People who sleep with a breathing mask wash its soft cushion daily, but washing alone leaves germs behind. They need a tabletop UV-C disinfecting box with a lid and a carrying handle. The washed cushion goes in, and half an hour later it comes out treated on every side. Many users are elderly, and one hand is usually holding the cushion. The box stands on a bedside table or bathroom shelf and is moved between rooms. Its inside is wiped with a damp cloth, never rinsed. Users must be able to wake, start, pause and stop it, see the minutes left and hear the end.

It runs from an adapter already in the range: 18 V, 1.5 A, with a USB-C plug whose body is 13 x 7 mm. UV-C harms eyes and skin, so none may escape.

The maker builds small household appliances. Its line works by hand with ordinary screwdrivers, and it has no paint shop.

| Need | Target or limit |
|---|---|
| Yearly volume | 20,000 |
| Room for the cushion | 150 x 190 mm, 70 mm high |
| Outside, lid shut, as it stands on the shelf | at most 300 wide, 330 deep, 170 mm high |
| Mass, ready for use | at most 2.5 kg |
| UV-C dose in 30 minutes | at least 100 mJ/cm² on every side, the underside included |
| Light safety | dark before any gap opens, also after one electrical fault |
| Opening | one hand, at most 15 N; the lid then stays up |
| Stability | lid open and box empty, stands on a 10° slope |
| Pull on the handle when carried | 80 N |
| Room temperature | 10 to 35 °C |
| Factory cost | at most €80 |

---

**What the brief asks of the box**

Three cases set the design. The underside of the cushion must be lit, so whatever it lies on must pass UV-C. An open lid must mean no light, whatever one part does. And a 2.5 kg box jerked at three times its weight pulls 74 N on the handle; the brief says 80 N, and I design for 90 N.

**1. Light from five sides**

Mercury tubes are the obvious source. But a tube and its guard would hang into the chamber over the cushion, and the tube is breakable glass beside a user's hand. UV-C LEDs on flat boards need only a few millimetres behind the chamber wall.

I use 40 LEDs on five identical boards: floor, left, right, rear and lid. One board design used five times serves the cost aim. Twenty strings of two LEDs at 50 mA draw 1.0 A of the adapter's 1.5 A.

At an assumed 4.5 mW of light each, 40 LEDs give 324 J in 30 minutes. Over about 1,700 cm² of chamber surface that averages about 190 mJ/cm² before reflection.

**2. A clear tray, raised over part of the light**

A wire rack would be cheap, but each wire shades the skin that touches it. The cushion lies on a 186 x 221 x 5 mm fused quartz plate, since common glass stops UV-C. It stands 24 mm above the floor. The walls' lower LEDs, at 37 mm above the table, are then under the plate, whose underside is at 44 mm, and help the floor's LEDs. Two finger notches let it be lifted out. Loose, its 425 g would have 2.4 mm to slide at each end and could leave its supports in a tilt. Four soft silicone clips, glued to the liner's front and rear walls, leave it 0.3 mm at each end and reach 1 mm over its edge.

**3. A metal chamber that reflects and cools**

Nearly all the lamp power, about 18 W, becomes heat. UV-C also makes common plastics brittle. A drawn liner of 0.91 mm aluminium 3003 answers both: it reflects the light and spreads the heat from the boards through soft pads. Stainless steel of that thickness would conduct about a tenth as well. Air enters through slots in the shell's floor and leaves through its back. Quartz discs close the eight LED holes in the liner's floor against the damp cloth. The 32 in the walls and lid are still open and need discs too.

**4. Shell and rim as separate pieces**

Moulded as one piece, the tub would have hinge eyes above its edge and screw bosses under an inward flange, which its core could not leave. A separate rim carries the hinge, the light lip and the chamber. ASA stands up to UV better than ABS but costs more, so only the rim and the lid's inner cover are ASA. The shell and lid frame, out of the light, are ABS coloured right through.

**5. It must be dark before there is a gap**

The rim's lip stands 5 mm above the seam and reaches 3.5 mm up inside the cover. A silicone gasket closes the gap outside it. Two Hall sensors at the front, where the lid rises most, should let go within 2.7 mm of lift. The gasket leaves the rim at about 1.3 mm, so its lip must be made longer. Each has its own loop and its own MOSFET, one in the lamps' feed and one in their return. Either alone puts the lamps out.

**6. One push opens the lid**

With a plain catch the user must press and lift at once. A sprung lid needs one push.

- The lid weighs about 0.62 kg, centred 141 mm from the hinge: 0.86 N m. Two torsion springs give 1.21 N m when shut. They are a handed pair, so that their side forces cancel.
- Each is 1.8 mm wire with 14.5 turns. At 605 N mm the inside of the coil sees 1.21 x 32 x 605 / (π x 1.8³), about 1,280 MPa, against roughly 2,000 MPa tensile strength.
- The lid stops at 100°, past upright, where its weight also holds it. Two rotary dampers slow it.
- The button moves 2.2 mm. It meets the latch 13 mm below the pin, and the hook is 21.5 mm above, so the hook moves 3.6 mm and clears its 1.9 mm overlap.
- The latch spring gives 4.4 N at rest and 8 N when pushed. With friction I expect about 10 N.

The open lid's weight lies behind the box. The shell's flat floor ends about 100 mm behind the centre, so the rear feet stand on bosses at 112 mm.

**7. A handle that bypasses the lid**

A fixed handle on the lid needs some 30 mm for fingers and 9 mm of bar: 193 mm high, over the limit. It would also hang the box from its latch. I use a folding bail of glass-filled nylon on two acetal pivots in the shell.

Treating the grip as a beam held at its ends, its worst section is 73 mm from the middle, where it narrows to the strap. At 80 N that is 40 N x 59 mm over 70 mm³, or 34 MPa, and at 90 N it is 38 MPa. ABS yields at about 40 MPa, too close when a break drops the box. So the handle is moulded in PA66 with 30% glass, good for about 120 MPa when moist: three times the stress at 90 N. The grip swings past the hinge hood with about 1.3 mm to spare.

**Making 20,000 a year**

- Shell, rim, lid frame, cover, panel, keypad, button, handle and latch parts: injection moulded, with draft, walls mostly 2 to 2.5 mm and cored bosses. Side openings and hinge bores need slides.
- Liner: blanked, deep drawn, trimmed, pierced and thinly anodised; hence sloping walls and large corner radii.
- Reflector: one compound die. Thermal pads and lid stops: steel-rule dies.
- Gasket, tray supports and tray clips: compression moulded silicone.
- Springs: coiled. Boards: etched, placed and soldered.
- Bought: quartz tray and discs, dampers, pins, magnets, sensors, switches, feet, wave washers, press-in nuts, cable tie and screws.

**Order of assembly**

1. Fit pads, four LED boards, windows, tray supports and tray clips to the liner.
2. Build the lid: panel, keypad, control board, cover with sensors and gasket, reflector with the fifth LED board.
3. Fit magnets, lid stops and liner to the rim. Add the springs and the upright lid, then hinge pins and dampers. Tie the leads and screw on the latch set.
4. Fit feet, driver board, handle and button to the shell.
5. Hold the chamber 160 mm above its place, plug in six leads, lower it, and screw it from below and behind.
6. Test, then press the tray in under its clips last.

**Check against the brief**

| Target | Verdict |
|---|---|
| 20,000 a year | not shown: the tools above suit it, but the hand line's hours have to be worked out |
| Cushion room | met: 186 x 221 mm tray, 79 mm high under the lid's screw heads, for 150 x 190 x 70 mm |
| Outside | met: 269 x 297 x 154 mm, limit 300 x 330 x 170 mm |
| Mass | to be weighed: about 2.28 kg of 2.5 kg, with display, buzzer and plugs not drawn |
| Controls | to be tested: the four keys are there; the minutes display and the buzzer have their places, but are not drawn |
| Adapter | met: about 1.0 A of 1.5 A for the lamps; room for the 13 x 7 mm plug is about 15 x 9 mm |
| Dose | to be tested; I estimate 350 mJ/cm² under a 110 x 110 mm load; the front, which has no lamps, is still to be calculated |
| Light safety | not met as drawn: the gasket parts before the lamps go out, and one chafed spot in the hinge could join the two cut-offs. Once the gasket is longer and they are sleeved apart, to be tested: 2.7 mm of lift against 3.5 mm of overlap |
| Opening | to be tested: about 10 N |
| Slope | to be tested: estimated at 18° with the tray out |
| Handle, 80 N | to be tested on its pivots: 34 MPa in the grip for a straight pull, against about 120 MPa |
| 10 to 35 °C | to be tested; I estimate LED junctions at 62 °C after a cycle in a 25 °C room, so about 72 °C at 35 °C |
| Cost | not costed: the LEDs and quartz tray must be priced before release; served by one LED board design, ASA only in the light, and no paint |

Weak spots, all still open:

- The quartz tray is costly, and could break into sharp pieces if it came loose in a tilt. The clips' grip has to be tested, both in a tilt and when the tray is lifted out; until then the box must be carried level.
- The handle is doubtful under a hard pull sideways or against its stops, for which its lugs and pivots need a sum, and must be folded before the lid opens.
- The open lid reaches about 50 mm behind the folded handle; ask the buyer whether shelves allow it.
- In repeated cycles in a hot room the boards dim their LEDs; the dose left in 30 minutes must be calculated.
- The hinge is open underneath and its leads are unsleeved. A soft strip, its room beside the turning hood and the grip still to be checked, must keep fingers out, and separate sleeves must part the two sensor loops: one chafed spot joining them could leave the lamps lit. Both loops cross in one six-core lead, so its cores have to be shared out between the sleeves, and these need more depth than the 1 mm between the leads' guard and their tie.
- There are 46 screws to drive. The 20 in the LED boards have hex sockets and must become cross-recessed for the line's screwdrivers.

Not yet in the model below, and all needed before release: the display, the buzzer, the plugs, the longer gasket, the further discs, the cross-recessed screws for the LED boards, the hinge's soft strip and the sleeves on its leads.

design.py (build123d, millimetres) builds the pieces and their assembly, and ends with product, the parts list, where each made piece names the folder of its shop programs. Its other words: bodies: what moves as one, the first standing still; joins: how the copies of a body hold; joints: a tree, each at 0 in the pose drawn; after: joints that move first; holds_by: the pair that keeps a setting, or hand, or load; flexible: thin and springy; stops: copies that meet at the end of a range; followers: pushed along until they touch; springs: their two ends; cables: drawn only; order: each copy with the way it comes from, and how far; show: about six seconds of the product at work; bends: pressed aside as the other moves; in_place: wound, tied or threaded where it sits; limbs: a latch, tab or flap that bends as part of its piece; carries: the load of its use; yearly: how many are made in a year; spec: the ratings, loads, sizes and flows of such a product; turn: leaves its place by turning; aside: pushed off its place meanwhile; tolerances: datums, sizes and fits that matter, by piece. Part 1 of 2:

FILE: design.py
"""UV-C LED sanitizer box: a lined tub with a sprung lid, push-button latch and folding handle."""
from functools import cache
from math import atan, cos, degrees, radians, sin, tan

from build123d import *

# Outer form
WIDTH, DEPTH, BOW, CORNER = 254, 280, 800, 60
BOTTOM, SEAM, TOP, CROWN, SEAM_GAP = 3.5, 116, 147, 7, 0.5
TAPER, BELLY, EDGE = 4.5, 34, 0.4
WALL, THIN, DRAFT, PLAY, PIN_GRIP = 2.5, 2, 0.5, 0.3, 0.03
LID_ROWS = [(0, SEAM + SEAM_GAP), (1.2, 132), (4.3, TOP)]  # inset, height
PANEL_INSET, PANEL_LAND = 11, 7
PEG_Y, PEG_D = -125, 2.4  # sets the panel to the keys
FEET, FOOT_D, FOOT_H = [(x, y) for y in (-78, 112) for x in (-62, 62)], 14, 4  # the rear pair stands on bosses, against the open lid's weight
FOOT_BOSS, FOOT_BOSS_TOP = 18.5, 20

# Chamber; offsets are measured outward from the liner's mouth
CHAMBER_W, CHAMBER_D, CHAMBER_R = 195, 230, 45
FLANGE, FLANGE_W, LINER_FLOOR, LINER_T, LINER_TAPER = 106.5, 12.5, 20, 0.91, 2  # the liner is reflector and heat sink
UNDER_FLANGE = FLANGE - LINER_T
RIM_INSET, LIP, GROOVE, GROOVE_TOP = 3, 5, (6.5, 9), 121
GASKET_TIP, GASKET_LIP = SEAM - 1.3, (5.3, 7.6)  # drawn into the rim that it presses on; the lip's offsets at tip and root
COVER, STRIKER, STRIKER_OFFSET, LEDGE = 117.5, 122.5, 10.5, 131.5
REFLECTOR_T, REFLECTOR_OFFSET = 0.76, -4
REFLECTOR_SIZE = (CHAMBER_W + 2 * REFLECTOR_OFFSET, CHAMBER_D + 2 * REFLECTOR_OFFSET)
TRAY_SIZE, TRAY_R, TRAY_T, NOTCH_D = (186, 221), 41, 5, 34  # a finger notch in each side
SUPPORTS, SUPPORT_H, SUPPORT_HOLE = [(x, y) for x in (-65, 65) for y in (-80, 80)], 24, 5
TRAY_TOP, CLIP_W, CLIP_H, CLIP_WEB, CLIP_TIP = LINER_FLOOR + SUPPORT_H + TRAY_T, 10, 5, 2.2, 3.5  # soft clips hold the tray's ends; web and tip are measured from the liner's wall

# Thread-forming screws (ISO 7049): 2.9, and 2.2 for the driver board
SCREW_D, PILOT, CLEAR, BOSS = 2.9, 2.3, 3.4, 6.5
TOWERS, TOWER_BORE = [(x, y) for x in (-106, 106) for y in (-60, 60)], 7.5
EAR_X, EAR_Y = 23, CHAMBER_D / 2 + 8.5
LINER_SCREWS = [(x, y) for y in (-EAR_Y, EAR_Y) for x in (-EAR_X, EAR_X)]
COVER_SCREWS = [(x, y) for x in (-58, 58) for y in (-102, 102)] + [(-85, 0), (85, 0)]
TAB_X, TAB_Y, TAB_Z, TAB_SEAT = 38, 128, 103, 137.5

# Boards
BOARD_T, PAD_T, PAD_GAP = 1.6, 1, 0.8  # the pad is squeezed to the gap
BOARD_BACK = -PAD_GAP - BOARD_T
LAMP_SIZE, LAMP_Z, LAMP_PLUG = (104, 60), 60, (0, -26.5)  # on the walls, one row of LEDs is above the tray and one below
LED_ROWS, LED_HOLE, WINDOW_D, WINDOW_T = (-23, 23), 7, 12, 1  # quartz windows seal the holes in the floor
LEDS = [(x, y) for y in LED_ROWS for x in (-45, -15, 15, 45)]
LAMP_SCREWS, NUT_HOLE = [(x, y) for y in LED_ROWS for x in (-30, 30)], 4.2
DRIVER_SIZE, DRIVER_Y, DRIVER_Z, BUZZER_Y = (100, 50), 87, 10.5, -8
DRIVER_SCREWS, DRIVER_PILOT, DRIVER_HOLE = [(-44, -19), (44, -19), (-17, 18), (17, 18)], 1.8, 2.7
DRIVER_PLUGS = {"left": (-24, -21.5, 0), "floor": (0, -21.5, 0), "right": (24, -21.5, 0), "rear": (-46.5, 4, -90), "lid": (46.5, -4, 90), "control": (46.5, 10, 90)}  # x, y, turn
USB_Y, USB_Z = DRIVER_Y + DRIVER_SIZE[1] / 2 + 1.1, DRIVER_Z + BOARD_T + 1.6
CONTROL_SIZE, CONTROL_Y, CONTROL_Z = (104, 84), -78, 138.5
CONTROL_PLUGS = {"left": (-48.5, 8, -90), "right": (48.5, 8, 90), "driver": (0, 38.5, 180)}
MAGNETS, MAGNET_D, MAGNET_H, MAGNET_Z = [(-45, -128.5), (45, -128.5)], 4, 2, 113  # south pole up: 29 mT at the sensors, which let go within 2.7 of lift
GUARD_Y, GUARD_W, GUARD_T, LEAD_Y, TIE_Z = 128.7, 10, 1.6, 130, 101

# Keys
KEY_D, KEY_PITCH, KEY_Y, KEY_TOP, KEY_TILT = 14.2, 24.5, -114.5, 149.1, 5.5  # pressed home, a key still stands above the panel
KEYS, KEY_NAMES = [(k - 1.5) * KEY_PITCH for k in range(4)], ("on", "start", "pause", "off")
KEY_ARM, KEY_STROKE, SWITCH_H = 1, 0.3, 5
ARM_Z, KEY_STOP, SOLE_TILT = CONTROL_Z + 1, 0.6, 2  # a key that is forced lands flat on the board with its sole
SPINE_Y, SPINE_W = -93, 8
KEY_ROOT = SPINE_Y - SPINE_W / 2
SPINE_SCREWS, REAR_SCREWS = [(-25, SPINE_Y), (25, SPINE_Y)], [(-46, -43), (46, -43)]

# Latch; its own sizes are measured from the latch pin
BUTTON_D, BUTTON_Z = 23.5, 88
BUTTON_Y = -DEPTH / 2 + (SEAM - BUTTON_Z) * tan(radians(TAPER))
STROKE, WING_X, WING_T, WING_BACK, WING_PLAY, BUTTON_DEPTH = 2.2, 17, 3, 16.5, 0.2, 5.5
COLLAR, COLLAR_RIBS = 5.3, (-8, 0, 8)  # ribs that carry the button's hole on behind the wall
LATCH_Y, LATCH_Z, LATCH_W, LATCH_PIN, LATCH_PIN_L, EAR_T = -125, 101, 20, 3, 36, 2.7
ARM_FRONT, ARM_BACK, BARB, CHEEK, SPRING_SEAT = -4.5, -1, 1.5, 14, 6.8
PUSH = BUTTON_Z - LATCH_Z
COIL_D, COIL_WIRE, COIL_LENGTH, SPIGOT = 6, 0.6, SPRING_SEAT - ARM_BACK, 4.4

# Hinge
HINGE_Y, HINGE_Z, OPENING, HINGE_PIN, PIN_LENGTH = 141, 125.5, 100, 4, 45
HOOD_R, KNUCKLE_R, KNUCKLE_T, HINGE_FRONT = 8.8, 5.5, 4, 128
LID_KNUCKLES, RIM_KNUCKLES = (11, 54), (15.4, 49.6)
PIN_SEAT, PIN_BORE, KNURL_L, KNOCK_OUT = 10, HINGE_PIN + 0.1, 3, 2.5  # the pin slides in to a shoulder; only its knurl grips
DAMPER_EYE, DAMPER_RINGS, DAMPER_D, DAMPER_L, BLADE = 58.4, (62.8, 71), 12, 12, (6, 4)
HINGE_GRIP = 0.05  # of the lid on the dampers and the pins' knurls, a side
PIN_X, HOOD_END, HOOD_X = LID_KNUCKLES[1] + KNUCKLE_T / 2, DAMPER_RINGS[1], DAMPER_RINGS[1] + KNUCKLE_T / 2
STOP_Y, BUMPER = 139.6, (20, 1.5, 3.2)
WIRE, WIND_R, TURNS, WIND_PITCH, LEG, SEAT_T = 1.8, 3.8, 14.5, 1.9, 13, 3
SPRING_X = sum(RIM_KNUCKLES) / 2
BRACE, BRACE_T = [(LID_KNUCKLES[1], HINGE_FRONT + 1), COVER_SCREWS[3], (WIDTH / 2, 6)], 1.4  # from the hinge over a boss to the lid's side

# Handle
HANDLE_X, STRAP_T, STRAP_W, PIVOT_Z, DROOP = 134.5, 4.5, 22, 99, 20
REACH, GRIP_T, GRIP_BOW, GRIP_CELL, HANDLE_R = 154.5, 9, 510, 43, 58
PIVOT_D, PIVOT_HEAD, HEAD_T, WASHER_GAP, SOCKET_X, PIVOT_SEAT = 8, 17, 1.5, 0.6, 126, 122.8
HUB_X, PIVOT_FLAT, LUG = HANDLE_X - STRAP_T, 3, 25  # the lug's half angle

SUBTRACT, INTERSECT = Mode.SUBTRACT, Mode.INTERSECT
UP = (Align.CENTER, Align.CENTER, Align.MIN)
FLIP, ALONG_X, ALONG_Y = Rot(X=180), Rot(Y=90), Rot(X=-90)
SIDES, ON_HINGE = (-1, 1), Pos(HINGE_Y, HINGE_Z) * Rot(Z=150)


def bowed(width, depth, side_bow, end_bow, corner, z):
    """Four bowed sides with round corners, at height z."""
    with BuildSketch(Plane.XY.offset(z)) as outline:
        for k, (size, bow) in enumerate(((width, side_bow), (depth, end_bow)) * 2):
            with Locations(Rot(Z=90 * k) * Pos(size / 2 - bow, 0) * Rot(Z=180)):
                Circle(bow, mode=INTERSECT if k else Mode.ADD)
        fillet(outline.vertices(), corner)
    return outline.sketch


def plan(inset, z):
    """The box's outline, inset from the seam."""
    return bowed(WIDTH - 2 * inset, DEPTH - 2 * inset, BOW - inset, BOW - inset, CORNER - inset, z)


def mouth(offset, z):
    """The chamber's outline at height z."""
    with BuildSketch(Plane.XY.offset(z)) as outline:
        RectangleRounded(CHAMBER_W + 2 * offset, CHAMBER_D + 2 * offset, CHAMBER_R + offset)
    return outline.sketch


def drafted(outline, height, angle=DRAFT):
    """A level outline drawn up or down by height; its sides lean in by angle."""
    prism = Solid.extrude(outline.face(), (0, 0, height))
    return prism.draft(prism.faces().sort_by(Axis.Z)[1:-1], Plane(outline.face().center(), z_dir=(0, 0, height)), angle)


def dish(*rows):
    """A solid through the chamber's outlines (offset, z)."""
    first, *rest = [drafted(mouth(a, low), high - low, degrees(atan((a - b) / (high - low)))) for (a, low), (b, high) in zip(rows, rows[1:])]
    return first + rest if rest else first


def rib(x, y, w, d, root, tip):
    """A block, w x d at its root, drafted toward its tip."""
    return drafted(Face.make_rect(w, d, Plane((x, y, root))), tip - root)


def brace(start, end, thickness, root, tip):
    """A rib from one place to another."""
    way = Vector(end) - Vector(start)
    return rib(way.length / 2, 0, way.length, thickness, root, tip).moved(Plane(start, x_dir=way, z_dir=(0, 0, 1)).location)


def post(x, y, d, root, tip, draft=DRAFT):
    """A round boss, d across at its tip."""
    high = abs(tip - root)
    return Solid.make_cone(d / 2 + high * tan(radians(draft)), d / 2, high, Plane((x, y, root), z_dir=(0, 0, tip - root)))


def rod(d, start, end):
    way = Vector(end) - Vector(start)
    return Solid.make_cylinder(d / 2, way.length, Plane(start, z_dir=way))


def sector(x, inner, outer, start, end):
    """Part of a ring about the x axis; angles run from +y toward +z."""
    with BuildSketch(Plane.YZ.offset(x)) as ring:
        with BuildLine():
            arcs = [CenterArc((0, 0), r, start, end - start) for r in (inner, outer)]
            for k in (0, 1):
                Line(arcs[0] @ k, arcs[1] @ k)
        make_face()
    return ring.sketch


@cache
def tub(inset):
    """The shell's form, inset from its outside."""
    with BuildPart() as form:
        add(drafted(plan(inset, SEAM), BOTTOM + inset - SEAM, TAPER))
        fillet(form.faces().sort_by(Axis.Z)[0].edges(), BELLY - inset)
    return form.part


def lid_form(inset, top):
    """The lid's form, inset from its outside and cut off at top."""
    form = Solid.make_loft([plan(lean + inset, z).wire() for lean, z in LID_ROWS])
    return form.split(Plane.XY.offset(top), Keep.BOTTOM) if top < TOP else form


def dome(inset, z):
    """The crown of the top panel."""
    edge = plan(inset, 0).wire()
    return Solid.make_loft([Pos(Z=z + CROWN * (1 - s * s)) * edge.scale(s, (0, 0, 0)) for s in (1, 0.8, 0.6, 0.4, 0.2, 0.05)])


def liner_form(grow):
    """The room that the liner encloses, up through its flange."""
    with BuildPart() as form:
        add(drafted(mouth(grow, FLANGE), LINER_FLOOR - grow - FLANGE, LINER_TAPER))
        fillet(form.faces().sort_by(Axis.Z)[0].edges(), 12 + grow)
        extrude(mouth(120, FLANGE - grow), amount=20)
        flange = form.faces().filter_by(Plane.XY).sort_by(Axis.Z)[1]
        fillet(flange.inner_wires()[0].edges(), 3 - grow)
    return form.part


def wall_seat(turn, size):
    """The back of a liner wall, with z into the chamber and y up."""
    out = size / 2 + LINER_T - (FLANGE - LAMP_Z) * tan(radians(LINER_TAPER))
    return Rot(Z=turn) * Pos(0, out, LAMP_Z) * Rot(X=90 - LINER_TAPER)


LAMPS = {"floor": Pos(Z=LINER_FLOOR - LINER_T) * Rot(Z=90), "left": wall_seat(90, CHAMBER_W), "right": wall_seat(-90, CHAMBER_W),
         "rear": wall_seat(0, CHAMBER_D), "lid": Pos(Z=LEDGE) * FLIP}
LAMP_HOLES = [(at, LED_HOLE) for at in LEDS] + [(at, CLEAR) for at in LAMP_SCREWS]
PAD_HOLES = [(at, LED_HOLE - 1.5) for at in LEDS] + [(at, NUT_HOLE + 0.8) for at in LAMP_SCREWS]
LINER_HOLES = [(LAMPS[side] * Pos(at), d) for side in ("floor", "left", "right", "rear") for at, d in LAMP_HOLES]
LINER_HOLES += [(Pos(*at, LINER_FLOOR), SUPPORT_HOLE) for at in SUPPORTS] + [(Pos(*at, FLANGE), CLEAR) for at in LINER_SCREWS + TOWERS]
REFLECTOR_HOLES = LAMP_HOLES + [(at, CLEAR) for at in COVER_SCREWS]
PIVOTS = [Pos(Z=PIVOT_Z) * Rot(Z=turn) for turn in (0, 180)]
TRAY_CLIPS = [Rot(Z=turn) * Pos(x, CHAMBER_D / 2 - (FLANGE - TRAY_TOP) * tan(radians(LINER_TAPER)), TRAY_TOP) for turn in (0, 180) for x in (-30, 30)]  # rear pair first, between the LEDs
LEG_SEATS = [(side * (SPRING_X + end * TURNS * WIND_PITCH / 2), end) for side in SIDES for end in SIDES]  # x, lower or upper leg; the springs are a handed pair


def make_shell():
    floor = BOTTOM + WALL
    with BuildPart() as shell:
        for x, y in TOWERS:
            add(post(x, y, TOWER_BORE + 3.2, BOTTOM, UNDER_FLANGE, 1))
            add(rib(x * 1.1, y, 18, 2, 15, 60))
        for x, y in DRIVER_SCREWS:
            add(post(x, DRIVER_Y + y, BOSS, BOTTOM, DRIVER_Z))
        for side in SIDES:  # ribs that carry the button's wings and guide its skirt, seats for the pivot screws
            add(rib(side * (BUTTON_D / 2 + 0.9), LATCH_Y - 6, 2.4, 25, 10, BUTTON_Z - WING_T / 2 - WING_PLAY / 2))
            add(rib(side * (PIVOT_SEAT + 2.9), 0, 6, 8, PIVOT_Z - 12, PIVOT_Z + 4))
        add([rib(x, BUTTON_Y, 2.2, 2 * COLLAR, 45, BUTTON_Z + 16) for x in COLLAR_RIBS])
        add(rib(0, USB_Y + 9, 19, 20, BOTTOM, USB_Z + 6.5))
        add(tub(WALL / 2), mode=INTERSECT)
        add(tub(0) - tub(WALL))
        chamfer(shell.faces().sort_by(Axis.Z)[-1].outer_wire().edges(), EDGE)
        for x, y in FEET[2:]:
            add(post(x, y, FOOT_BOSS, FOOT_BOSS_TOP, BOTTOM, 2) - tub(WALL / 2))
            add(post(x, y, FOOT_BOSS - 2 * THIN, FOOT_BOSS_TOP, floor, 2), mode=SUBTRACT)
        with BuildPart(mode=Mode.PRIVATE) as pad:  # bearing pad; its ends stop the handle's lug
            extrude(sector(PIVOT_SEAT + 1, 5, STRAP_W / 2, 90 + LUG, 360 - DROOP - LUG), amount=HUB_X - PIVOT_SEAT - 1.1, taper=DRAFT)
            extrude(sector(HUB_X, 5.5, STRAP_W / 2 - THIN, 110 + LUG, 340 - DROOP - LUG), amount=-7, taper=DRAFT, mode=SUBTRACT)
            add(post(0, 0, PIVOT_D + 4, PIVOT_SEAT + 1, HUB_X - 0.1).moved(ALONG_X))
        right = pad.part.moved(PIVOTS[0]) - tub(WALL / 2)
        add([right, right.mirror(Plane.YZ)])
        for side in SIDES:
            socket = rod(PIVOT_D + PLAY, (side * SOCKET_X, 0, PIVOT_Z), (side * HANDLE_X, 0, PIVOT_Z))
            add(socket.split(Plane.XY.offset(PIVOT_Z - PIVOT_FLAT - PLAY / 2)), mode=SUBTRACT)
            add(rod(CLEAR, (side * 120, 0, PIVOT_Z), (side * HANDLE_X, 0, PIVOT_Z)), mode=SUBTRACT)
        add(rod(BUTTON_D + 2 * PLAY, (0, BUTTON_Y + COLLAR + 1, BUTTON_Z), (0, -DEPTH, BUTTON_Z)), mode=SUBTRACT)
        add(rear_openings(), mode=SUBTRACT)
        for x, y in TOWERS:
            add(post(x, y, TOWER_BORE, 0, UNDER_FLANGE - THIN, 1), mode=SUBTRACT)
            add(rod(CLEAR, (x, y, 100), (x, y, FLANGE)), mode=SUBTRACT)
        with Locations(*[(x, DRIVER_Y + y, DRIVER_Z) for x, y in DRIVER_SCREWS]):
            Hole(DRIVER_PILOT / 2, 5.5)
        with BuildSketch(Plane.XY.offset(BOTTOM)):
            with Locations(*FEET):
                Circle(FOOT_D / 2 + 0.5)
        extrude(amount=FOOT_H - BOTTOM, mode=SUBTRACT)
        with BuildSketch(Plane.XY.offset(BOTTOM)):  # air inlet
            with Locations((0, -55)), GridLocations(7, 0, 11, 1):
                SlotOverall(30, 2.5, rotation=90)
            with Locations((0, DRIVER_Y + BUZZER_Y)), GridLocations(5, 0, 3, 1):  # under the buzzer
                SlotOverall(12, 2.5, rotation=90)
        extrude(amount=floor - BOTTOM, mode=SUBTRACT)
    return shell.part


def rear_openings():
    """Air outlet, screw holes, and the USB-C mouth with its 15 x 9 room for the plug."""
    with BuildPart() as openings:
        with BuildSketch(Plane.XZ.offset(-DEPTH / 2 - 5)):
            with Locations((0, 80)), GridLocations(7, 0, 11, 1):
                SlotOverall(22, 2.5, rotation=90)
            with Locations((-TAB_X, TAB_Z), (TAB_X, TAB_Z)):
                Circle(CLEAR / 2)
        extrude(amount=12)
        add([rod(BOSS, (x, TAB_SEAT, TAB_Z), (x, DEPTH / 2 + 5, TAB_Z)) for x in (-TAB_X, TAB_X)])
        with BuildSketch(Plane.XZ.offset(-DEPTH / 2 - 5)):
            with Locations((0, USB_Z)):
                RectangleRounded(15.5, 9.5, 3)
        extrude(amount=DEPTH / 2 + 4.9 - USB_Y, taper=DRAFT)
        with BuildSketch(Plane.XZ.offset(-USB_Y)):
            with Locations((0, USB_Z)):
                RectangleRounded(9.8, 4.2, 1.2)
        extrude(amount=2, both=True)
    return openings.part


def knuckle_slab(x, root, tip):
    """The drafted thickness of a hinge plate."""
    return rib(x, HINGE_Y, KNUCKLE_T, 60, root, tip)


def knuckle(x, root, tip, radius, web):
    """A hinge plate: an eye on the axis, and a web with these corners."""
    with BuildPart() as plate:
        with BuildSketch(Plane.YZ.offset(x)):
            with Locations(ON_HINGE):
                Circle(radius)
            Polygon(*web, align=None)
        extrude(amount=KNUCKLE_T, both=True)
        add(knuckle_slab(x, root, tip), mode=INTERSECT)
    return plate.part


def damper_case(play, start, end):
    """The damper's barrel with its key underneath, along x."""
    with BuildPart() as case:
        with BuildSketch(Plane.YZ.offset(start)):
            Circle(DAMPER_D / 2 + play)
            Rectangle(2 + 2 * play, DAMPER_D / 2 + 1 + play, align=(Align.CENTER, Align.MAX))
        extrude(amount=end - start)
    return case.part


def damper_blade(play, start, end):
    """The damper's shaft with two flats, along x."""
    with BuildPart() as blade:
        with BuildSketch(Plane.YZ.offset(start)):
            Circle(BLADE[0] / 2 + play)
            Rectangle(BLADE[1] + 2 * play, DAMPER_D, mode=INTERSECT)
        extrude(amount=end - start)
    return blade.part


def pin_bore():
    """The lid's bore for a hinge pin, and the hole through which it is pushed out again."""
    return rod(PIN_BORE, (PIN_SEAT, 0, 0), (HOOD_X, 0, 0)) + rod(KNOCK_OUT, (PIN_SEAT - 2, 0, 0), (PIN_SEAT, 0, 0))


def hinge_ends(right):
    """A shape about the hinge's axis, and its mirror image."""
    return [Pos(0, HINGE_Y, HINGE_Z) * shape for shape in (right.mirror(Plane.YZ), right)]


def leg_notch(x, end):
    """The seat of a hinge spring's leg, open away from the rib."""
    return rib(x, HINGE_FRONT + 1, WIRE + 0.8, 6, HINGE_Z, HINGE_Z + end * (WIND_R + WIRE / 2))

def make_rim():
    under = SEAM - WALL
    with BuildPart() as rim:
        add(drafted(plan(RIM_INSET, SEAM), -WALL))
        add(drafted(plan(RIM_INSET + 0.2, under), WALL - 9, TAPER))
        add(drafted(plan(RIM_INSET + 2.4, SEAM - 9), 9 - WALL), mode=SUBTRACT)
        add(dish((3.5, FLANGE), (3.6, SEAM)))
        add(dish((2.6, SEAM), (2.5, SEAM + LIP)))  # light lip
        add(dish((1.1, FLANGE), (1, SEAM), (1.1, SEAM + LIP)), mode=SUBTRACT)
        add([post(x, y, BOSS, under, FLANGE) for x, y in LINER_SCREWS + TOWERS])
        add([rod(PILOT, (x, y, FLANGE), (x, y, FLANGE + 7.7)) for x, y in LINER_SCREWS + TOWERS], mode=SUBTRACT)
        add([rod(MAGNET_D + 0.2, (x, y, MAGNET_Z), (x, y, MAGNET_Z + MAGNET_H)) for x, y in MAGNETS], mode=SUBTRACT)
        add(rib(0, GUARD_Y, GUARD_W, GUARD_T, under, TAB_Z - 4))  # keeps the leads off the liner's edge; they are tied to it
        for x in (-TAB_X, TAB_X):  # tabs that tie the hinge to the shell's back
            add(rib(x, DEPTH / 2 - 3, 12, 10, FLANGE, under), mode=SUBTRACT)
            add(rib(x, TAB_Y + WALL / 2, 9, WALL, under, TAB_Z - 4))
            add(rib(x, -(TAB_Z + SEAM) / 2, THIN, SEAM - TAB_Z - 4, TAB_Y + 1, TAB_SEAT - WALL).moved(ALONG_Y))  # gusset from boss to deck
            add(post(x, -TAB_Z, BOSS, TAB_Y + 1, DEPTH / 2).moved(ALONG_Y) & tub(WALL))
            add(rod(PILOT, (x, TAB_Y - 1, TAB_Z), (x, DEPTH / 2, TAB_Z)), mode=SUBTRACT)
        span = RIM_KNUCKLES[1] - RIM_KNUCKLES[0]
        web = [(HINGE_FRONT, SEAM), (STOP_Y - 2, SEAM), (HINGE_Y - 1, HINGE_Z - 4), (HINGE_Y - 2.5, HINGE_Z + 4.8), (HINGE_FRONT + 0.2, HINGE_Z - 2.5)]
        for side in SIDES:
            for x in (*RIM_KNUCKLES, DAMPER_EYE):
                add(knuckle(side * x, SEAM, SEAM + 20, KNUCKLE_R, web))
                front, back = CHAMBER_D / 2 + 2, (DEPTH - x * x / BOW) / 2 - RIM_INSET - 1.5
                add(rib(side * x, (front + back) / 2, 1.6, back - front, under, FLANGE + 0.5))  # takes the hinge's moment to the chamber wall
            add(rib(side * SPRING_X, HINGE_FRONT + SEAT_T / 2, span, SEAT_T, SEAM, HINGE_Z - 3))  # spring seat
            add(rib(side * SPRING_X, STOP_Y - BUMPER[1] - 2, span, 4, SEAM, SEAM + 3.5))  # lid stop
        add([leg_notch(x, end) for x, end in LEG_SEATS if end < 0], mode=SUBTRACT)
        add(rod(HINGE_PIN + 0.2, (-PIN_X, HINGE_Y, HINGE_Z), (PIN_X, HINGE_Y, HINGE_Z)), mode=SUBTRACT)
        add(hinge_ends(damper_blade(0.2, PIN_X, HOOD_X)), mode=SUBTRACT)
        with BuildSketch(Plane.XY.offset(SEAM)):  # slots for the hook and the leads
            with Locations((0, LATCH_Y - 4.5)):
                RectangleRounded(LATCH_W + 2.5, 8, 1)
            with Locations((0, LEAD_Y + 2)):
                SlotOverall(14, 4.8)
        extrude(amount=-WALL, mode=SUBTRACT)
    return rim.part

def make_liner():
    with BuildPart() as liner:
        add(liner_form(LINER_T))
        add(liner_form(0), mode=SUBTRACT)
        with BuildSketch():
            add(mouth(FLANGE_W, 0))
            with Locations((0, LATCH_Y - 3)):  # room for the latch
                RectangleRounded(LATCH_W + 4, 10, 2, mode=SUBTRACT)
        extrude(amount=FLANGE, mode=INTERSECT)
        for place, d in LINER_HOLES:
            with Locations(place):
                Cylinder(d / 2, 2, mode=SUBTRACT)
    return liner.part


def make_tray_support():
    with BuildPart() as support:
        with BuildSketch(Plane.XZ):
            neck = SUPPORT_HOLE / 2
            Polygon((0, -4), (neck - 0.8, -4), (neck + 0.6, -1.7), (neck + 0.6, -LINER_T), (neck, -LINER_T), (neck, 0), (8, 0), (4.5, SUPPORT_H), (0, SUPPORT_H), align=None)
        revolve()
        fillet(support.faces().sort_by(Axis.Z)[-1].edges(), 1)
    return support.part


def make_tray_clip():
    """About the liner's wall at the height of the tray's top, with y out of the chamber."""
    lean = tan(radians(LINER_TAPER))
    with BuildPart() as clip:
        with BuildSketch(Plane.YZ):  # a web beside the tray, and a nose over its edge
            Polygon((-TRAY_T * lean, -TRAY_T), (CLIP_H * lean, CLIP_H), (-CLIP_TIP, 1.4), (-CLIP_TIP, 0.6), (0.6 - CLIP_TIP, 0), (-CLIP_WEB, 0), (-CLIP_WEB, -TRAY_T), align=None)
        extrude(amount=CLIP_W / 2, both=True)
    return clip.part


def make_lid_frame():
    land, deck = TOP - THIN, TOP - 2 * THIN
    with BuildPart() as frame:
        add(lid_form(0, TOP))
        fillet(frame.faces().sort_by(Axis.Z)[-1].edges(), 1.5)
        with BuildSketch(Plane.YZ):  # hood over the hinge
            with Locations(ON_HINGE):
                Circle(HOOD_R)
            with Locations(Pos(HINGE_Y, HINGE_Z) * Rot(Z=OPENING) * Pos(STOP_Y - HINGE_Y, 0)):
                Rectangle(20, 40, align=(Align.MAX, Align.CENTER), mode=SUBTRACT)
        extrude(amount=HOOD_END, both=True)
        add(lid_form(WALL, land), mode=SUBTRACT)
        add(rod(2 * (HOOD_R - THIN), (-HOOD_END, HINGE_Y, HINGE_Z), (HOOD_END, HINGE_Y, HINGE_Z)), mode=SUBTRACT)
        add(rib(0, HINGE_Y - 3, 2 * HOOD_END, 12, SEAM, HINGE_Z + 5), mode=SUBTRACT)
        extrude(plan(PANEL_INSET - EDGE - THIN, deck), amount=THIN + 1)
        for side in SIDES:
            for x, radius in zip(LID_KNUCKLES + DAMPER_RINGS, (KNUCKLE_R, HOOD_R - 1, HOOD_R - 0.5, HOOD_R)):
                wall = (DEPTH - WALL - x * x / BOW) / 2
                web = [(HINGE_Y - 3, HINGE_Z - 4), (HINGE_Y + 4, HINGE_Z), (HINGE_Y + 7, HINGE_Z + 2), (HINGE_Y + 4, HINGE_Z + 6.5),
                       *[(wall - lean, min(z, land + 0.5)) for lean, z in LID_ROWS[1:]], (HINGE_FRONT - 0.2, land + 0.5), (HINGE_FRONT, HINGE_Z + 1)]
                add(knuckle(side * x, land + 1, SEAM, radius, web))
            add(rib(side * SPRING_X, HINGE_FRONT + SEAT_T / 2, LID_KNUCKLES[1] - LID_KNUCKLES[0], SEAT_T, land + 0.5, HINGE_Z + 2.5))  # spring seat
            path = [(side * x, y) for x, y in BRACE]  # takes the springs' moment to the side wall
            add([brace(start, end, BRACE_T, land + 0.5, LEDGE + THIN + 0.5) & lid_form(WALL / 2, TOP) for start, end in zip(path, path[1:])])
        extrude(plan(PANEL_INSET - EDGE, land), amount=THIN, mode=SUBTRACT)
        add([leg_notch(x, end) for x, end in LEG_SEATS if end > 0], mode=SUBTRACT)
        add(hinge_ends(pin_bore()), mode=SUBTRACT)
        add(hinge_ends(damper_case(-HINGE_GRIP, DAMPER_EYE, HOOD_X + DAMPER_L)), mode=SUBTRACT)
        add([post(x, y, BOSS, deck, LEDGE + THIN) for x, y in COVER_SCREWS])
        add([rod(PILOT, (x, y, LEDGE), (x, y, deck - 1)) for x, y in COVER_SCREWS], mode=SUBTRACT)
        for screws, seat in ((SPINE_SCREWS, CONTROL_Z + THIN), (REAR_SCREWS, CONTROL_Z)):
            add([post(x, y, BOSS, TOP + 0.5, seat) for x, y in screws])
            add([rod(PILOT, (x, y, seat), (x, y, TOP + 1)) for x, y in screws], mode=SUBTRACT)
        add(post(0, 0, 4, land, TOP + 0.5))  # gate stub
        with BuildSketch(Plane.XY.offset(deck)):
            with Locations(*[(x, KEY_Y) for x in KEYS]):
                Circle(KEY_D / 2 + 1)
            with Locations((0, PEG_Y)):
                Circle(PEG_D / 2 + 0.1)
            with Locations((0, CONTROL_Y + 19)):  # window for the display
                RectangleRounded(76, 50, 5)
            with Locations((0, 55)):
                RectangleRounded(120, 80, 15)
        extrude(amount=THIN, mode=SUBTRACT)
    return frame.part


def make_top_panel():
    """Tinted: the display shines through it and is unseen when dark."""
    with BuildPart() as panel:
        extrude(plan(PANEL_INSET, TOP), amount=-THIN)
        add(dome(PANEL_INSET, TOP))
        add(dome(PANEL_INSET + PANEL_LAND, TOP - THIN), mode=SUBTRACT)
        add(post(0, PEG_Y, PEG_D, TOP - THIN, TOP - 2 * THIN))
        with Locations(*[(x, KEY_Y, TOP) for x in KEYS]):
            Cylinder(KEY_D / 2 + PLAY, 10, mode=SUBTRACT)
    return panel.part


def make_keypad():
    face = Plane((0, KEY_Y, KEY_TOP)).rotated((KEY_TILT, 0, 0))
    sole = Plane((0, KEY_Y, CONTROL_Z + KEY_STOP)).rotated((-SOLE_TILT, 0, 0))
    with BuildPart() as key:
        add(post(0, KEY_Y, KEY_D - 0.1, CONTROL_Z, KEY_TOP + 1))
        split(bisect_by=face, keep=Keep.BOTTOM)
        split(bisect_by=sole, keep=Keep.TOP)
        fillet(key.faces().sort_by(Axis.Z)[-1].edges(), 0.4)
        with BuildSketch(Plane.XY.offset(ARM_Z)):
            with Locations((0, (KEY_Y + KEY_ROOT) / 2)):
                Rectangle(4, KEY_ROOT - KEY_Y)
        extrude(amount=KEY_ARM)
        add(post(0, KEY_Y, KEY_D - 2.8, CONTROL_Z, KEY_TOP).split(face.offset(-1.6), Keep.BOTTOM), mode=SUBTRACT)
        add(post(0, KEY_Y, 2.4, KEY_TOP - 1, CONTROL_Z + SWITCH_H))
    with BuildPart() as keypad:
        with BuildSketch(Plane.XY.offset(CONTROL_Z)):
            with Locations((0, SPINE_Y)):
                RectangleRounded(3 * KEY_PITCH + 8, SPINE_W, 1)
            with Locations(*SPINE_SCREWS):
                Circle(CLEAR / 2, mode=SUBTRACT)
        extrude(amount=THIN)
        with Locations(*[(x, 0) for x in KEYS]):
            add(key.part)
    return keypad.part


def groove(squeeze=0):
    return dish((GROOVE[1] + squeeze, COVER), (GROOVE[1] - 0.1 + squeeze, GROOVE_TOP)) - dish((GROOVE[0] - squeeze, COVER), (GROOVE[0] + 0.1 - squeeze, GROOVE_TOP))


def make_inner_cover():
    with BuildPart() as cover:
        with BuildSketch(Plane.XY.offset(COVER)):
            add(plan(WALL + 0.5, 0))
            for side, wide in ((-1, LATCH_W + 4), (1, 2 * HOOD_X + 2)):  # notches for hook and hinge
                with Locations((0, side * (CHAMBER_D / 2 + STRIKER_OFFSET + 10))):
                    Rectangle(wide, 20, mode=SUBTRACT)
        extrude(amount=THIN)
        add(dish((STRIKER_OFFSET, COVER + THIN), (STRIKER_OFFSET - 0.1, STRIKER)))
        add(dish((7, STRIKER), (-2.5, LEDGE + THIN)))
        add(dish((5, COVER), (4.9, STRIKER - 0.7), (REFLECTOR_OFFSET + 0.6, LEDGE)), mode=SUBTRACT)
        add(groove(), mode=SUBTRACT)
        extrude(mouth(-20, LEDGE), amount=THIN, mode=SUBTRACT)
        with Locations(*[(x, y, LEDGE + THIN) for x, y in COVER_SCREWS]):
            Hole(CLEAR / 2, THIN)
        with Locations(*[(x, y, COVER + THIN) for x, y in MAGNETS]):  # pockets for the Hall sensors
            Box(5, 4.6, 1.6, mode=SUBTRACT)
    return cover.part


def make_gasket():
    tip, root = GASKET_LIP
    with BuildPart() as gasket:
        add(groove(0.2))
        add(dish((tip + 0.4, GASKET_TIP), (root + 0.5, COVER)) - dish((tip - 0.4, GASKET_TIP), (root - 0.5, COVER)))
    return gasket.part


def plate(size, radius, holes, thickness):
    """A flat piece with round corners and holes (place, diameter)."""
    with BuildPart() as piece:
        with BuildSketch():
            RectangleRounded(*size, radius)
            for at, d in holes:
                with Locations(at):
                    Circle(d / 2, mode=SUBTRACT)
        extrude(amount=thickness)
    return piece.part


def make_tray():
    return plate(TRAY_SIZE, TRAY_R, [((side * TRAY_SIZE[0] / 2, 0), NOTCH_D) for side in SIDES], TRAY_T)


def make_reflector():
    return plate(REFLECTOR_SIZE, CHAMBER_R + REFLECTOR_OFFSET, REFLECTOR_HOLES, REFLECTOR_T)


def make_thermal_pad():
    return plate(LAMP_SIZE, 2, PAD_HOLES, PAD_T)


def make_lid_stop():
    return plate((BUMPER[0], BUMPER[2]), 0.5, [], BUMPER[1])


def make_led_board():
    return plate(LAMP_SIZE, 2, [(at, NUT_HOLE) for at in LAMP_SCREWS], BOARD_T)  # heavy copper on the LEDs' side leads their heat through the pad into the aluminium


def make_driver_board():
    return plate(DRIVER_SIZE, 2, [(at, DRIVER_HOLE) for at in DRIVER_SCREWS], BOARD_T)


def make_control_board():
    return plate(CONTROL_SIZE, 2, [((x, y - CONTROL_Y), 3.2) for x, y in SPINE_SCREWS + REAR_SCREWS], BOARD_T)


def make_button():
    """About the middle of its face, with y into the box."""
    face = Plane.XZ.rotated((TAPER, 0, 0))
    with BuildPart() as button:
        add(post(0, 0, BUTTON_D - 0.1, BUTTON_DEPTH, -2).moved(ALONG_Y))
        split(bisect_by=face, keep=Keep.BOTTOM)
        fillet(button.faces().sort_by(Axis.Y)[0].edges(), 0.4)
        add(rib(0, 0, 2 * WING_X, WING_T, BUTTON_DEPTH, WALL + 0.25).moved(ALONG_Y))  # wings; their tails pass beside the latch
        add([rib(side * (WING_X - 3), 0, 6, WING_T, BUTTON_DEPTH, WING_BACK).moved(ALONG_Y) for side in SIDES])
        add(post(0, 0, BUTTON_D - 3.4, 8, 0).moved(ALONG_Y).split(face.offset(-THIN), Keep.BOTTOM), mode=SUBTRACT)
        nose = LATCH_Y + ARM_FRONT - BUTTON_Y
        add(rib(0, 0, 14, 1.7, 1, nose).moved(ALONG_Y))  # pusher
        fillet(button.faces().sort_by(Axis.Y)[-1].edges().filter_by(Axis.X), 0.7)
    return button.part


def make_latch():
    catch = STRIKER - LATCH_Z
    with BuildPart() as latch:
        with BuildSketch(Plane.YZ):
            Polygon((ARM_FRONT, PUSH - 2), (ARM_FRONT + 1, PUSH - 4), (ARM_BACK, PUSH - 4), (ARM_BACK, catch), (BARB, catch), (BARB, catch + 0.7), (ARM_FRONT + 1.5, catch + 6), (ARM_FRONT, catch + 6), align=None)
        extrude(amount=LATCH_W / 2, both=True, taper=DRAFT)
        with BuildSketch(Plane.YZ):
            Circle(3.6)
        extrude(amount=CHEEK - 0.4, both=True, taper=DRAFT)
        add(rod(SPIGOT, (0, ARM_BACK - 1, PUSH), (0, ARM_BACK + 2, PUSH)))
        add([post(0, 0, LATCH_PIN + 0.2, side * CHEEK, 0).moved(ALONG_X) for side in SIDES], mode=SUBTRACT)
    return latch.part


def bracket_room():
    """The room for the latch, and that for the liner's shoulder."""
    top = UNDER_FLANGE - LATCH_Z
    return [rib(0, SPRING_SEAT + 0.15 - 10, 2 * CHEEK + 0.3, 20, top, PUSH - 5), rib(0, SPRING_SEAT + 4, 40, 10, top, -0.5)]


def make_latch_bracket():
    top, bottom, stop = UNDER_FLANGE - LATCH_Z, PUSH - 5, BUTTON_Y + WING_BACK + STROKE - LATCH_Y
    with BuildPart() as bracket:
        add(rib(0, SPRING_SEAT + THIN - 7.5, 2 * (CHEEK + WALL), 15, top, bottom))
        with BuildSketch(Plane.XY.offset(top)):  # ears
            with Locations((0, -EAR_Y - LATCH_Y)):
                SlotOverall(2 * EAR_X + 8, 8)
                with Locations((-EAR_X, 0), (EAR_X, 0)):
                    Circle(CLEAR / 2, mode=SUBTRACT)
        extrude(amount=-EAR_T)
        add(rib(0, 0.5, LATCH_PIN_L, 8, top, -3.5))  # pads for the pin; the screws' heads shut it in
        add(bracket_room(), mode=SUBTRACT)
        add(rib(0, stop - 10, 40, 20, bottom, PUSH + WING_T / 2 + WING_PLAY), mode=SUBTRACT)  # guide and stop for the button's wings
        add(rod(SPIGOT, (0, SPRING_SEAT - 2, PUSH), (0, SPRING_SEAT + 1, PUSH)))
        add(rod(LATCH_PIN - PIN_GRIP, (-EAR_X, 0, 0), (EAR_X, 0, 0)), mode=SUBTRACT)
    return bracket.part


def make_latch_spring():
    with BuildPart() as spring:
        Cylinder(COIL_D / 2, COIL_LENGTH, align=UP)
        Hole(COIL_D / 2 - COIL_WIRE)
    return spring.part


def make_hinge_spring():
    """About the hinge's axis, as it sits with the lid shut: both legs point forward."""
    half = TURNS * WIND_PITCH / 2
    with BuildPart() as spring:
        with BuildSketch(Plane.YZ):  # the coils as a plain ring
            Circle(WIND_R + WIRE / 2)
            Circle(WIND_R - WIRE / 2, mode=SUBTRACT)
        extrude(amount=half + WIRE / 2, both=True)
        add([rod(WIRE - 0.01, (end * half, 0, end * WIND_R), (end * half, -LEG, end * WIND_R)) for end in SIDES])
    return spring.part


def make_left_hinge_spring():
    return make_hinge_spring().mirror(Plane.YZ)


def strap_outlines(wall, z):
    """The handle's outer and inner outline, each moved into it by wall; the inner one runs all but straight along the grip."""
    return (bowed(2 * (HANDLE_X - wall), 2 * (REACH + GRIP_T - wall), BOW, GRIP_BOW, HANDLE_R + STRAP_T, z),
            bowed(2 * (HUB_X + wall), 2 * (REACH + wall), BOW, 5000, HANDLE_R, z))

def make_handle():
    """About its pivots, lying level."""
    radius = STRAP_W / 2
    with BuildPart() as handle:
        outer, inner = strap_outlines(0, 0)
        add(drafted(outer, radius, 2 * DRAFT))
        add(drafted(inner, radius, -2 * DRAFT), mode=SUBTRACT)
        with BuildSketch(Plane.YZ):  # round ends
            Rectangle(DEPTH, STRAP_W + 2, align=(Align.MAX, Align.CENTER))
            Circle(radius, mode=SUBTRACT)
        extrude(amount=HANDLE_X + 1, both=True, mode=SUBTRACT)
        fillet([edge for edge in handle.edges() if edge.center().Z > 5 and edge.length > 13], 1)
        outer, inner = strap_outlines(THIN, WALL / 2)
        for x in (-GRIP_CELL, 0, GRIP_CELL):  # pockets in the edges of the grip
            cell = Face.make_rect(GRIP_CELL - THIN, 30, Plane((x, REACH, WALL / 2)))
            add(drafted((outer - inner) & cell, radius, -2 * DRAFT), mode=SUBTRACT)
        mirror(about=Plane.XY)
        for side in SIDES:
            lug = sector(side * (HUB_X + 0.5), PIVOT_D / 2, radius, -LUG, LUG)
            extrude(lug.split(Plane.XZ.offset(-PIVOT_D / 2 - 2.4), Keep.BOTTOM), amount=3, dir=(-side, 0, 0))
            add(rod(PIVOT_HEAD + 1, (side * (HANDLE_X - HEAD_T - WASHER_GAP), 0, 0), (side * 140, 0, 0)), mode=SUBTRACT)
        add(rod(PIVOT_D + PLAY, (-HANDLE_X, 0, 0), (HANDLE_X, 0, 0)), mode=SUBTRACT)
    return handle.part


def make_handle_pivot():
    length = HANDLE_X - SOCKET_X
    with BuildPart() as pivot:
        Cylinder(PIVOT_D / 2, length, align=UP)
        with Locations((0, 0, length - HEAD_T)):
            Cylinder(PIVOT_HEAD / 2, HEAD_T, align=UP)
        chamfer(pivot.faces().sort_by(Axis.Z)[0].edges(), 0.4)
        Cylinder(PILOT / 2, length - HEAD_T, align=UP, mode=SUBTRACT)
        add(rib(PIVOT_FLAT + 1, 0, 2, PIVOT_D, 0, HUB_X - SOCKET_X), mode=SUBTRACT)  # flat against turning
    return pivot.part


def turned(*profile):
    """A bought round part from its profile (r, z)."""
    with BuildPart() as part:
        with BuildSketch(Plane.XZ):
            Polygon(*profile, align=None)
        revolve()
    return part.part


def make_screw(length, d=SCREW_D, head=5.5, high=2.4):
    return turned((0, -length), (d / 10, -length), (d / 2, 0.8 * d - length), (d / 2, 0), (head / 2, 0), (head / 2, 0.6 * high), (head / 3, high), (0, high))


def make_pin(d, length):  # without its knurl
    return turned((0, 0), (0.4 * d, 0), (d / 2, d / 10), (d / 2, length - d / 10), (0.4 * d, length), (0, length))


def make_hinge_pin():  # its knurl as a plain band
    return make_pin(HINGE_PIN, PIN_LENGTH) + rod(PIN_BORE + 2 * HINGE_GRIP, (0, 0, PIN_LENGTH - KNURL_L), (0, 0, PIN_LENGTH))


def make_switch():
    with BuildPart() as switch:
        Box(6, 6, 3.5, align=UP)
        add(rod(3.6, (0, 0, 2 - KEY_STROKE), (0, 0, 3.5)), mode=SUBTRACT)
    return switch.part


def make_sensor():
    with BuildPart() as sensor:  # flat TO-92 package
        Box(3, 4.1, 1.5, align=UP)
    return sensor.part


def make_tie():
    with BuildPart() as tie:  # round the guard and the leads; its head is left off
        with BuildSketch():
            front, back = GUARD_Y - GUARD_T / 2 + 0.1, LEAD_Y + 0.5
            with Locations((0, (front + back) / 2)):
                RectangleRounded(GUARD_W + 1.8, back - front + 2, 1)
                Rectangle(GUARD_W - 0.2, back - front, mode=SUBTRACT)
        extrude(amount=2.5)
    return tie.part


if __name__ == "__main__":
    long_screw, short_screw, hinge_pin = make_screw(9.5), make_screw(6.5), make_hinge_pin()
    lamp_screw = turned((0, -5), (1.5, -5), (1.5, 0), (2.85, 0), (2.85, 0.3), (2.2, 1.1), (1.15, 1.65), (0, 1.65))
    nut = turned((1.5, BOARD_BACK), (NUT_HOLE / 2 + PIN_GRIP, BOARD_BACK), (NUT_HOLE / 2 + PIN_GRIP, 0), (2.8, 0), (2.8, 1.5), (1.5, 1.5))  # its shank is the pad's spacer
    washer = turned((4.2, -0.1), (8, -0.1), (8, WASHER_GAP + 0.1), (4.2, WASHER_GAP + 0.1))  # its waves as a ring, drawn into both faces
    foot = turned((0, -FOOT_H), (5.9, -FOOT_H), (FOOT_D / 2, 0), (0, 0))
    magnet, plunger = turned((0, 0), (MAGNET_D / 2, 0), (MAGNET_D / 2, MAGNET_H), (0, MAGNET_H)), turned((0, 2), (1.75, 2), (1.75, SWITCH_H), (0, SWITCH_H))
    window = turned((0, 0), (WINDOW_D / 2, 0), (WINDOW_D / 2, WINDOW_T), (0, WINDOW_T))
    support, pad, led_board, pivot = make_tray_support(), make_thermal_pad(), make_led_board(), make_handle_pivot()
    stop, switch, sensor, clip = make_lid_stop(), make_switch(), make_sensor(), make_tray_clip()
    driver_screw, damper_front = make_screw(6.5, 2.2, 4.2, 1.8), HOOD_X - DAMPER_L

    damper, rotor = damper_case(0, damper_front, HOOD_X) - rod(BLADE[0] + 0.1, (0, 0, 0), (damper_front + 2, 0, 0)), damper_blade(0, PIN_X + 0.5, damper_front + 2)
    at_latch, at_hinge = Pos(0, LATCH_Y, LATCH_Z), [Pos(0, HINGE_Y, HINGE_Z) * Rot(Z=turn) for turn in (180, 0)]
    assembly = Compound(children=[
        make_shell(),  # Shell-1
        make_rim(),  # Rim-1
        make_liner(),  # Liner-1
        make_lid_frame(),  # Lid frame-1
        make_top_panel(),  # Top panel-1
        make_keypad(),  # Keypad-1
        make_inner_cover(),  # Inner cover-1
        make_gasket(),  # Gasket-1
        Pos(Z=LEDGE - REFLECTOR_T) * make_reflector(),  # Reflector-1
        Pos(Z=LINER_FLOOR + SUPPORT_H) * make_tray(),  # Tray-1
        *[Pos(*at, LINER_FLOOR) * support for at in SUPPORTS],  # Tray support
        *[at * clip for at in TRAY_CLIPS],  # Tray clip
        *[LAMPS["floor"] * Pos(*at, LINER_T) * window for at in LEDS],  # LED window
        *[Pos(*at, FOOT_H) * foot for at in FEET],  # Foot
        Pos(Z=PIVOT_Z) * Rot(X=-DROOP) * make_handle(),  # Handle-1
        *[at * Pos(X=SOCKET_X) * ALONG_X * pivot for at in PIVOTS],  # Handle pivot
        *[at * Pos(X=HANDLE_X - HEAD_T - WASHER_GAP) * ALONG_X * washer for at in PIVOTS],  # Wave washer
        *[at * Pos(X=PIVOT_SEAT) * ALONG_X * FLIP * long_screw for at in PIVOTS],  # Pivot screw
        Pos(0, BUTTON_Y, BUTTON_Z) * make_button(),  # Button-1
        at_latch * make_latch(),  # Latch-1
        at_latch * make_latch_bracket(),  # Latch bracket-1
        at_latch * Pos(0, ARM_BACK, PUSH) * ALONG_Y * make_latch_spring(),  # Latch spring-1
        at_latch * Pos(X=-LATCH_PIN_L / 2) * ALONG_X * make_pin(LATCH_PIN, LATCH_PIN_L),  # Latch pin-1
        *[at * Pos(X=PIN_SEAT) * ALONG_X * hinge_pin for at in at_hinge],  # Hinge pin
        *[at * damper for at in at_hinge],  # Damper
        *[at * rotor for at in at_hinge],  # Damper rotor
        Pos(-SPRING_X, HINGE_Y, HINGE_Z) * make_left_hinge_spring(),  # Left hinge spring-1
        Pos(SPRING_X, HINGE_Y, HINGE_Z) * make_hinge_spring(),  # Hinge spring-1
        *[Pos(side * SPRING_X, STOP_Y - BUMPER[1], SEAM + 0.2 + BUMPER[2] / 2) * ALONG_Y * stop for side in SIDES],  # Lid stop
        *[at * Pos(Z=-(PAD_T + PAD_GAP) / 2) * pad for at in LAMPS.values()],  # Thermal pad
        *[at * Pos(Z=BOARD_BACK) * led_board for at in LAMPS.values()],  # LED board
        *[at * Pos(*xy, BOARD_BACK) * FLIP * nut for at in LAMPS.values() for xy in LAMP_SCREWS],  # Board nut
        *[at * Pos(*xy, REFLECTOR_T if side == "lid" else LINER_T) * lamp_screw for side, at in LAMPS.items() for xy in LAMP_SCREWS],  # Board screw
        Pos(0, DRIVER_Y, DRIVER_Z) * make_driver_board(),  # Driver board-1
        Pos(0, CONTROL_Y, CONTROL_Z - BOARD_T) * make_control_board(),  # Control board-1
        *[Pos(x, KEY_Y, CONTROL_Z) * switch for x in KEYS],  # Key switch
        *[Pos(x, KEY_Y, CONTROL_Z) * plunger for x in KEYS],  # Switch plunger
        *[Pos(*at, COVER + THIN - 0.8) * sensor for at in MAGNETS],  # Hall sensor
        *[Pos(*at, MAGNET_Z) * magnet for at in MAGNETS],  # Magnet
        Pos(Z=TIE_Z) * make_tie(),  # Cable tie-1
        *[Pos(x, DRIVER_Y + y, DRIVER_Z + BOARD_T) * driver_screw for x, y in DRIVER_SCREWS],  # Driver screw
        *[Pos(*at, UNDER_FLANGE - EAR_T) * FLIP * long_screw for at in LINER_SCREWS[:2]],  # Bracket screw
        *[Pos(*at, UNDER_FLANGE) * FLIP * short_screw for at in LINER_SCREWS[2:]],  # Liner screw
        *[Pos(*at, UNDER_FLANGE - THIN) * FLIP * long_screw for at in TOWERS],  # Case screw
        *[Pos(side * TAB_X, TAB_SEAT, TAB_Z) * ALONG_Y * long_screw for side in SIDES],  # Back screw
        *[Pos(*at, CONTROL_Z - BOARD_T) * FLIP * long_screw for at in SPINE_SCREWS + REAR_SCREWS],  # Control screw
        *[Pos(*at, LEDGE - REFLECTOR_T) * FLIP * long_screw for at in COVER_SCREWS],  # Cover screw
    ])


def copies(name, *numbers):
    return [f"{name}-{n}" for n in (numbers if len(numbers) > 1 else range(1, numbers[0] + 1))]


def put(names, way=(0, 0, 1), travel=20):
    return {"put": [names] if isinstance(names, str) else names, "from": list(way), "travel": travel}


def lamp_steps(n, at):
    """Pad and LED board go on from behind, their screws from the chamber."""
    inward, fours = at.z_axis.direction, range(4 * n - 3, 4 * n + 1)
    board = {"group": f"lamp {n}", "steps": [{"put": [f"LED board-{n}"]}, put(copies("Board nut", *fours), -inward, 5)]}
    return [put(f"Thermal pad-{n}", -inward, 8), board, put(f"@lamp {n}", -inward, 8), put(copies("Board screw", *fours), inward, 10)]


def lamp_end(side):
    """Where a lead leaves the plug of an LED board, and the way into it."""
    at = LAMPS[side]
    return ["lid" if side == "lid" else "body", (at * Pos(*LAMP_PLUG, BOARD_BACK - 2)).position, at.y_axis.direction]


def plug_end(body, plug, y, z):
    """Where a lead leaves a plug of the driver or control board, and its way out."""
    x, v, turn = plug
    return [body, (x, y + v, z + 2), (sin(radians(turn)), -cos(radians(turn)), 0)]


def lead(cores, *through, twisted=()):
    """Wires side by side, at the 1.25 pitch of the plugs. Each joins two pins of one number, red pin 1.
    twisted: the rest of its way, after a half twist that stands on edge at the first of these points."""
    def beside(body, at, way, roll, k):
        across = Vector(0, 0, 1).cross(Vector(way)).normalized().rotate(Axis((0, 0, 0), way), roll)
        return [body, Vector(at) + across * 1.25 * (k - (cores - 1) / 2), way]
    points = [(*point, 0) for point in through] + [(*point, 180 if n else 90) for n, point in enumerate(twisted)]
    return [{"d": 1, "finish": f"{colour} plastic", "through": [beside(*point, k) for point in points]} for k, colour in enumerate(("red", "black", "yellow", "white", "blue", "green")[:cores])]


def driver_end(name):
    return plug_end("body", DRIVER_PLUGS[name], DRIVER_Y, DRIVER_Z + BOARD_T)


def spare(x, y, z=9):
    """A loop on the shell's floor, forward to y and back: the lead is plugged in while the chamber is held 160 above its place."""
    out = -1 if x < 0 else 1
    return [["body", (x, 45, z), FRONT], ["body", (x, y, z), FRONT], ["body", (x + out * 7, y - 7, z), (out, 0, 0)], ["body", (x + out * 14, y, z), BACK]]


def over_hinge(x, z):
    """Round its spare loop, up the back of the liner, and through the hinge with slack."""
    return [*spare(70, -10, z), ["body", (82, 70, z), BACK], ["body", (58 + x, 108, 17), (-0.6, 1, 0.4)], ["body", (20 + x, 126, 45), (-0.1, 0.2, 1)], ["body", (x, LEAD_Y, TIE_Z - 2), (0, 0.01, 1)], ["body", (x, LEAD_Y + 1, SEAM + 1), (0, 0.2, 1)],
            ["body", (x, HINGE_Y - 2, HINGE_Z), (0, 0.2, 1)], ["lid", (x, 130, 134), (0, -1, 0.5)], ["lid", (x, 110, 139), (0, -1, 0)]]


def moulded(folder, material, finish="white plastic"):
    return {"folder": folder, "material": material, "finish": finish}


DOWN, FRONT, BACK, LEFT, RIGHT = (0, 0, -1), (0, -1, 0), (0, 1, 0), (-1, 0, 0), (1, 0, 0)
BLUE, SWITCH = "#7f92d0 plastic", "tactile switch 6 x 6 x 5, 1.6 N, 12 V 50 mA"
KEY_ANGLE = degrees(atan(KEY_STROKE / (KEY_ROOT - KEY_Y + 1.75)))
HINGE, HINGE_SPRINGS = (0, HINGE_Y, HINGE_Z), ["Left hinge spring-1", "Hinge spring-1"]
LID = ["Lid frame-1", "Top panel-1", "Keypad-1", "Inner cover-1", "Gasket-1", "Reflector-1", "Thermal pad-5", "LED board-5", "Control board-1",
       *copies("Board nut", 17, 18, 19, 20), *copies("Board screw", 17, 18, 19, 20), *copies("Key switch", 4), *copies("Hall sensor", 2), *copies("Hinge pin", 2),
       *copies("Damper", 2), *copies("Switch plunger", 4), *copies("Control screw", 4), *copies("Cover screw", 6)]
product = {
    "name": "UV-C LED sanitizer box", "yearly": 20000,
    "pieces": {
        "Shell": moulded("shell", "ABS"), "Rim": moulded("rim", "ASA"), "Lid frame": moulded("lid_frame", "ABS"), "Inner cover": moulded("inner_cover", "ASA"),
        "Top panel": moulded("top_panel", "PC", "#7f92d0 translucent plastic"), "Keypad": moulded("keypad", "ABS", BLUE), "Button": moulded("button", "ABS"),
        "Handle": moulded("handle", "PA66-GF30"), "Handle pivot": moulded("handle_pivot", "acetal (POM)"),
        "Latch": moulded("latch", "acetal (POM)"), "Latch bracket": moulded("latch_bracket", "ABS"),
        "Gasket": moulded("gasket", "silicone", "grey rubber"), "Tray support": moulded("tray_support", "silicone", "grey rubber"),
        "Tray clip": moulded("tray_clip", "silicone", "grey rubber"),
        "Liner": {"folder": "liner", "material": "aluminium 3003-H14", "finish": "aluminium"},
        "Reflector": {"folder": "reflector", "material": "aluminium 5052-H32", "finish": "aluminium"},
        "Thermal pad": {"folder": "thermal_pad", "material": "silicone", "finish": "grey rubber"},  # a soft, ceramic-filled gap pad
        "Lid stop": {"folder": "lid_stop", "material": "rubber EPDM", "finish": "grey rubber"},
        "Latch spring": {"folder": "latch_spring", "material": "spring steel", "finish": "steel"},
        "Hinge spring": {"folder": "hinge_spring", "material": "spring steel", "finish": "steel"},
        "Left hinge spring": {"folder": "left_hinge_spring", "material": "spring steel", "finish": "steel"},
        **{name: {"folder": name.lower().replace(" ", "_"), "material": "FR4", "finish": finish}
           for name, finish in (("LED board", "white plastic"), ("Driver board", "green plastic"), ("Control board", "green plastic"))},
        "Tray": {"bought": "fused quartz plate 221 x 186 x 5, two notches R17, edges ground", "material": "glass", "finish": "clear", "grams": 425},  # quartz, as common glass would stop UV-C
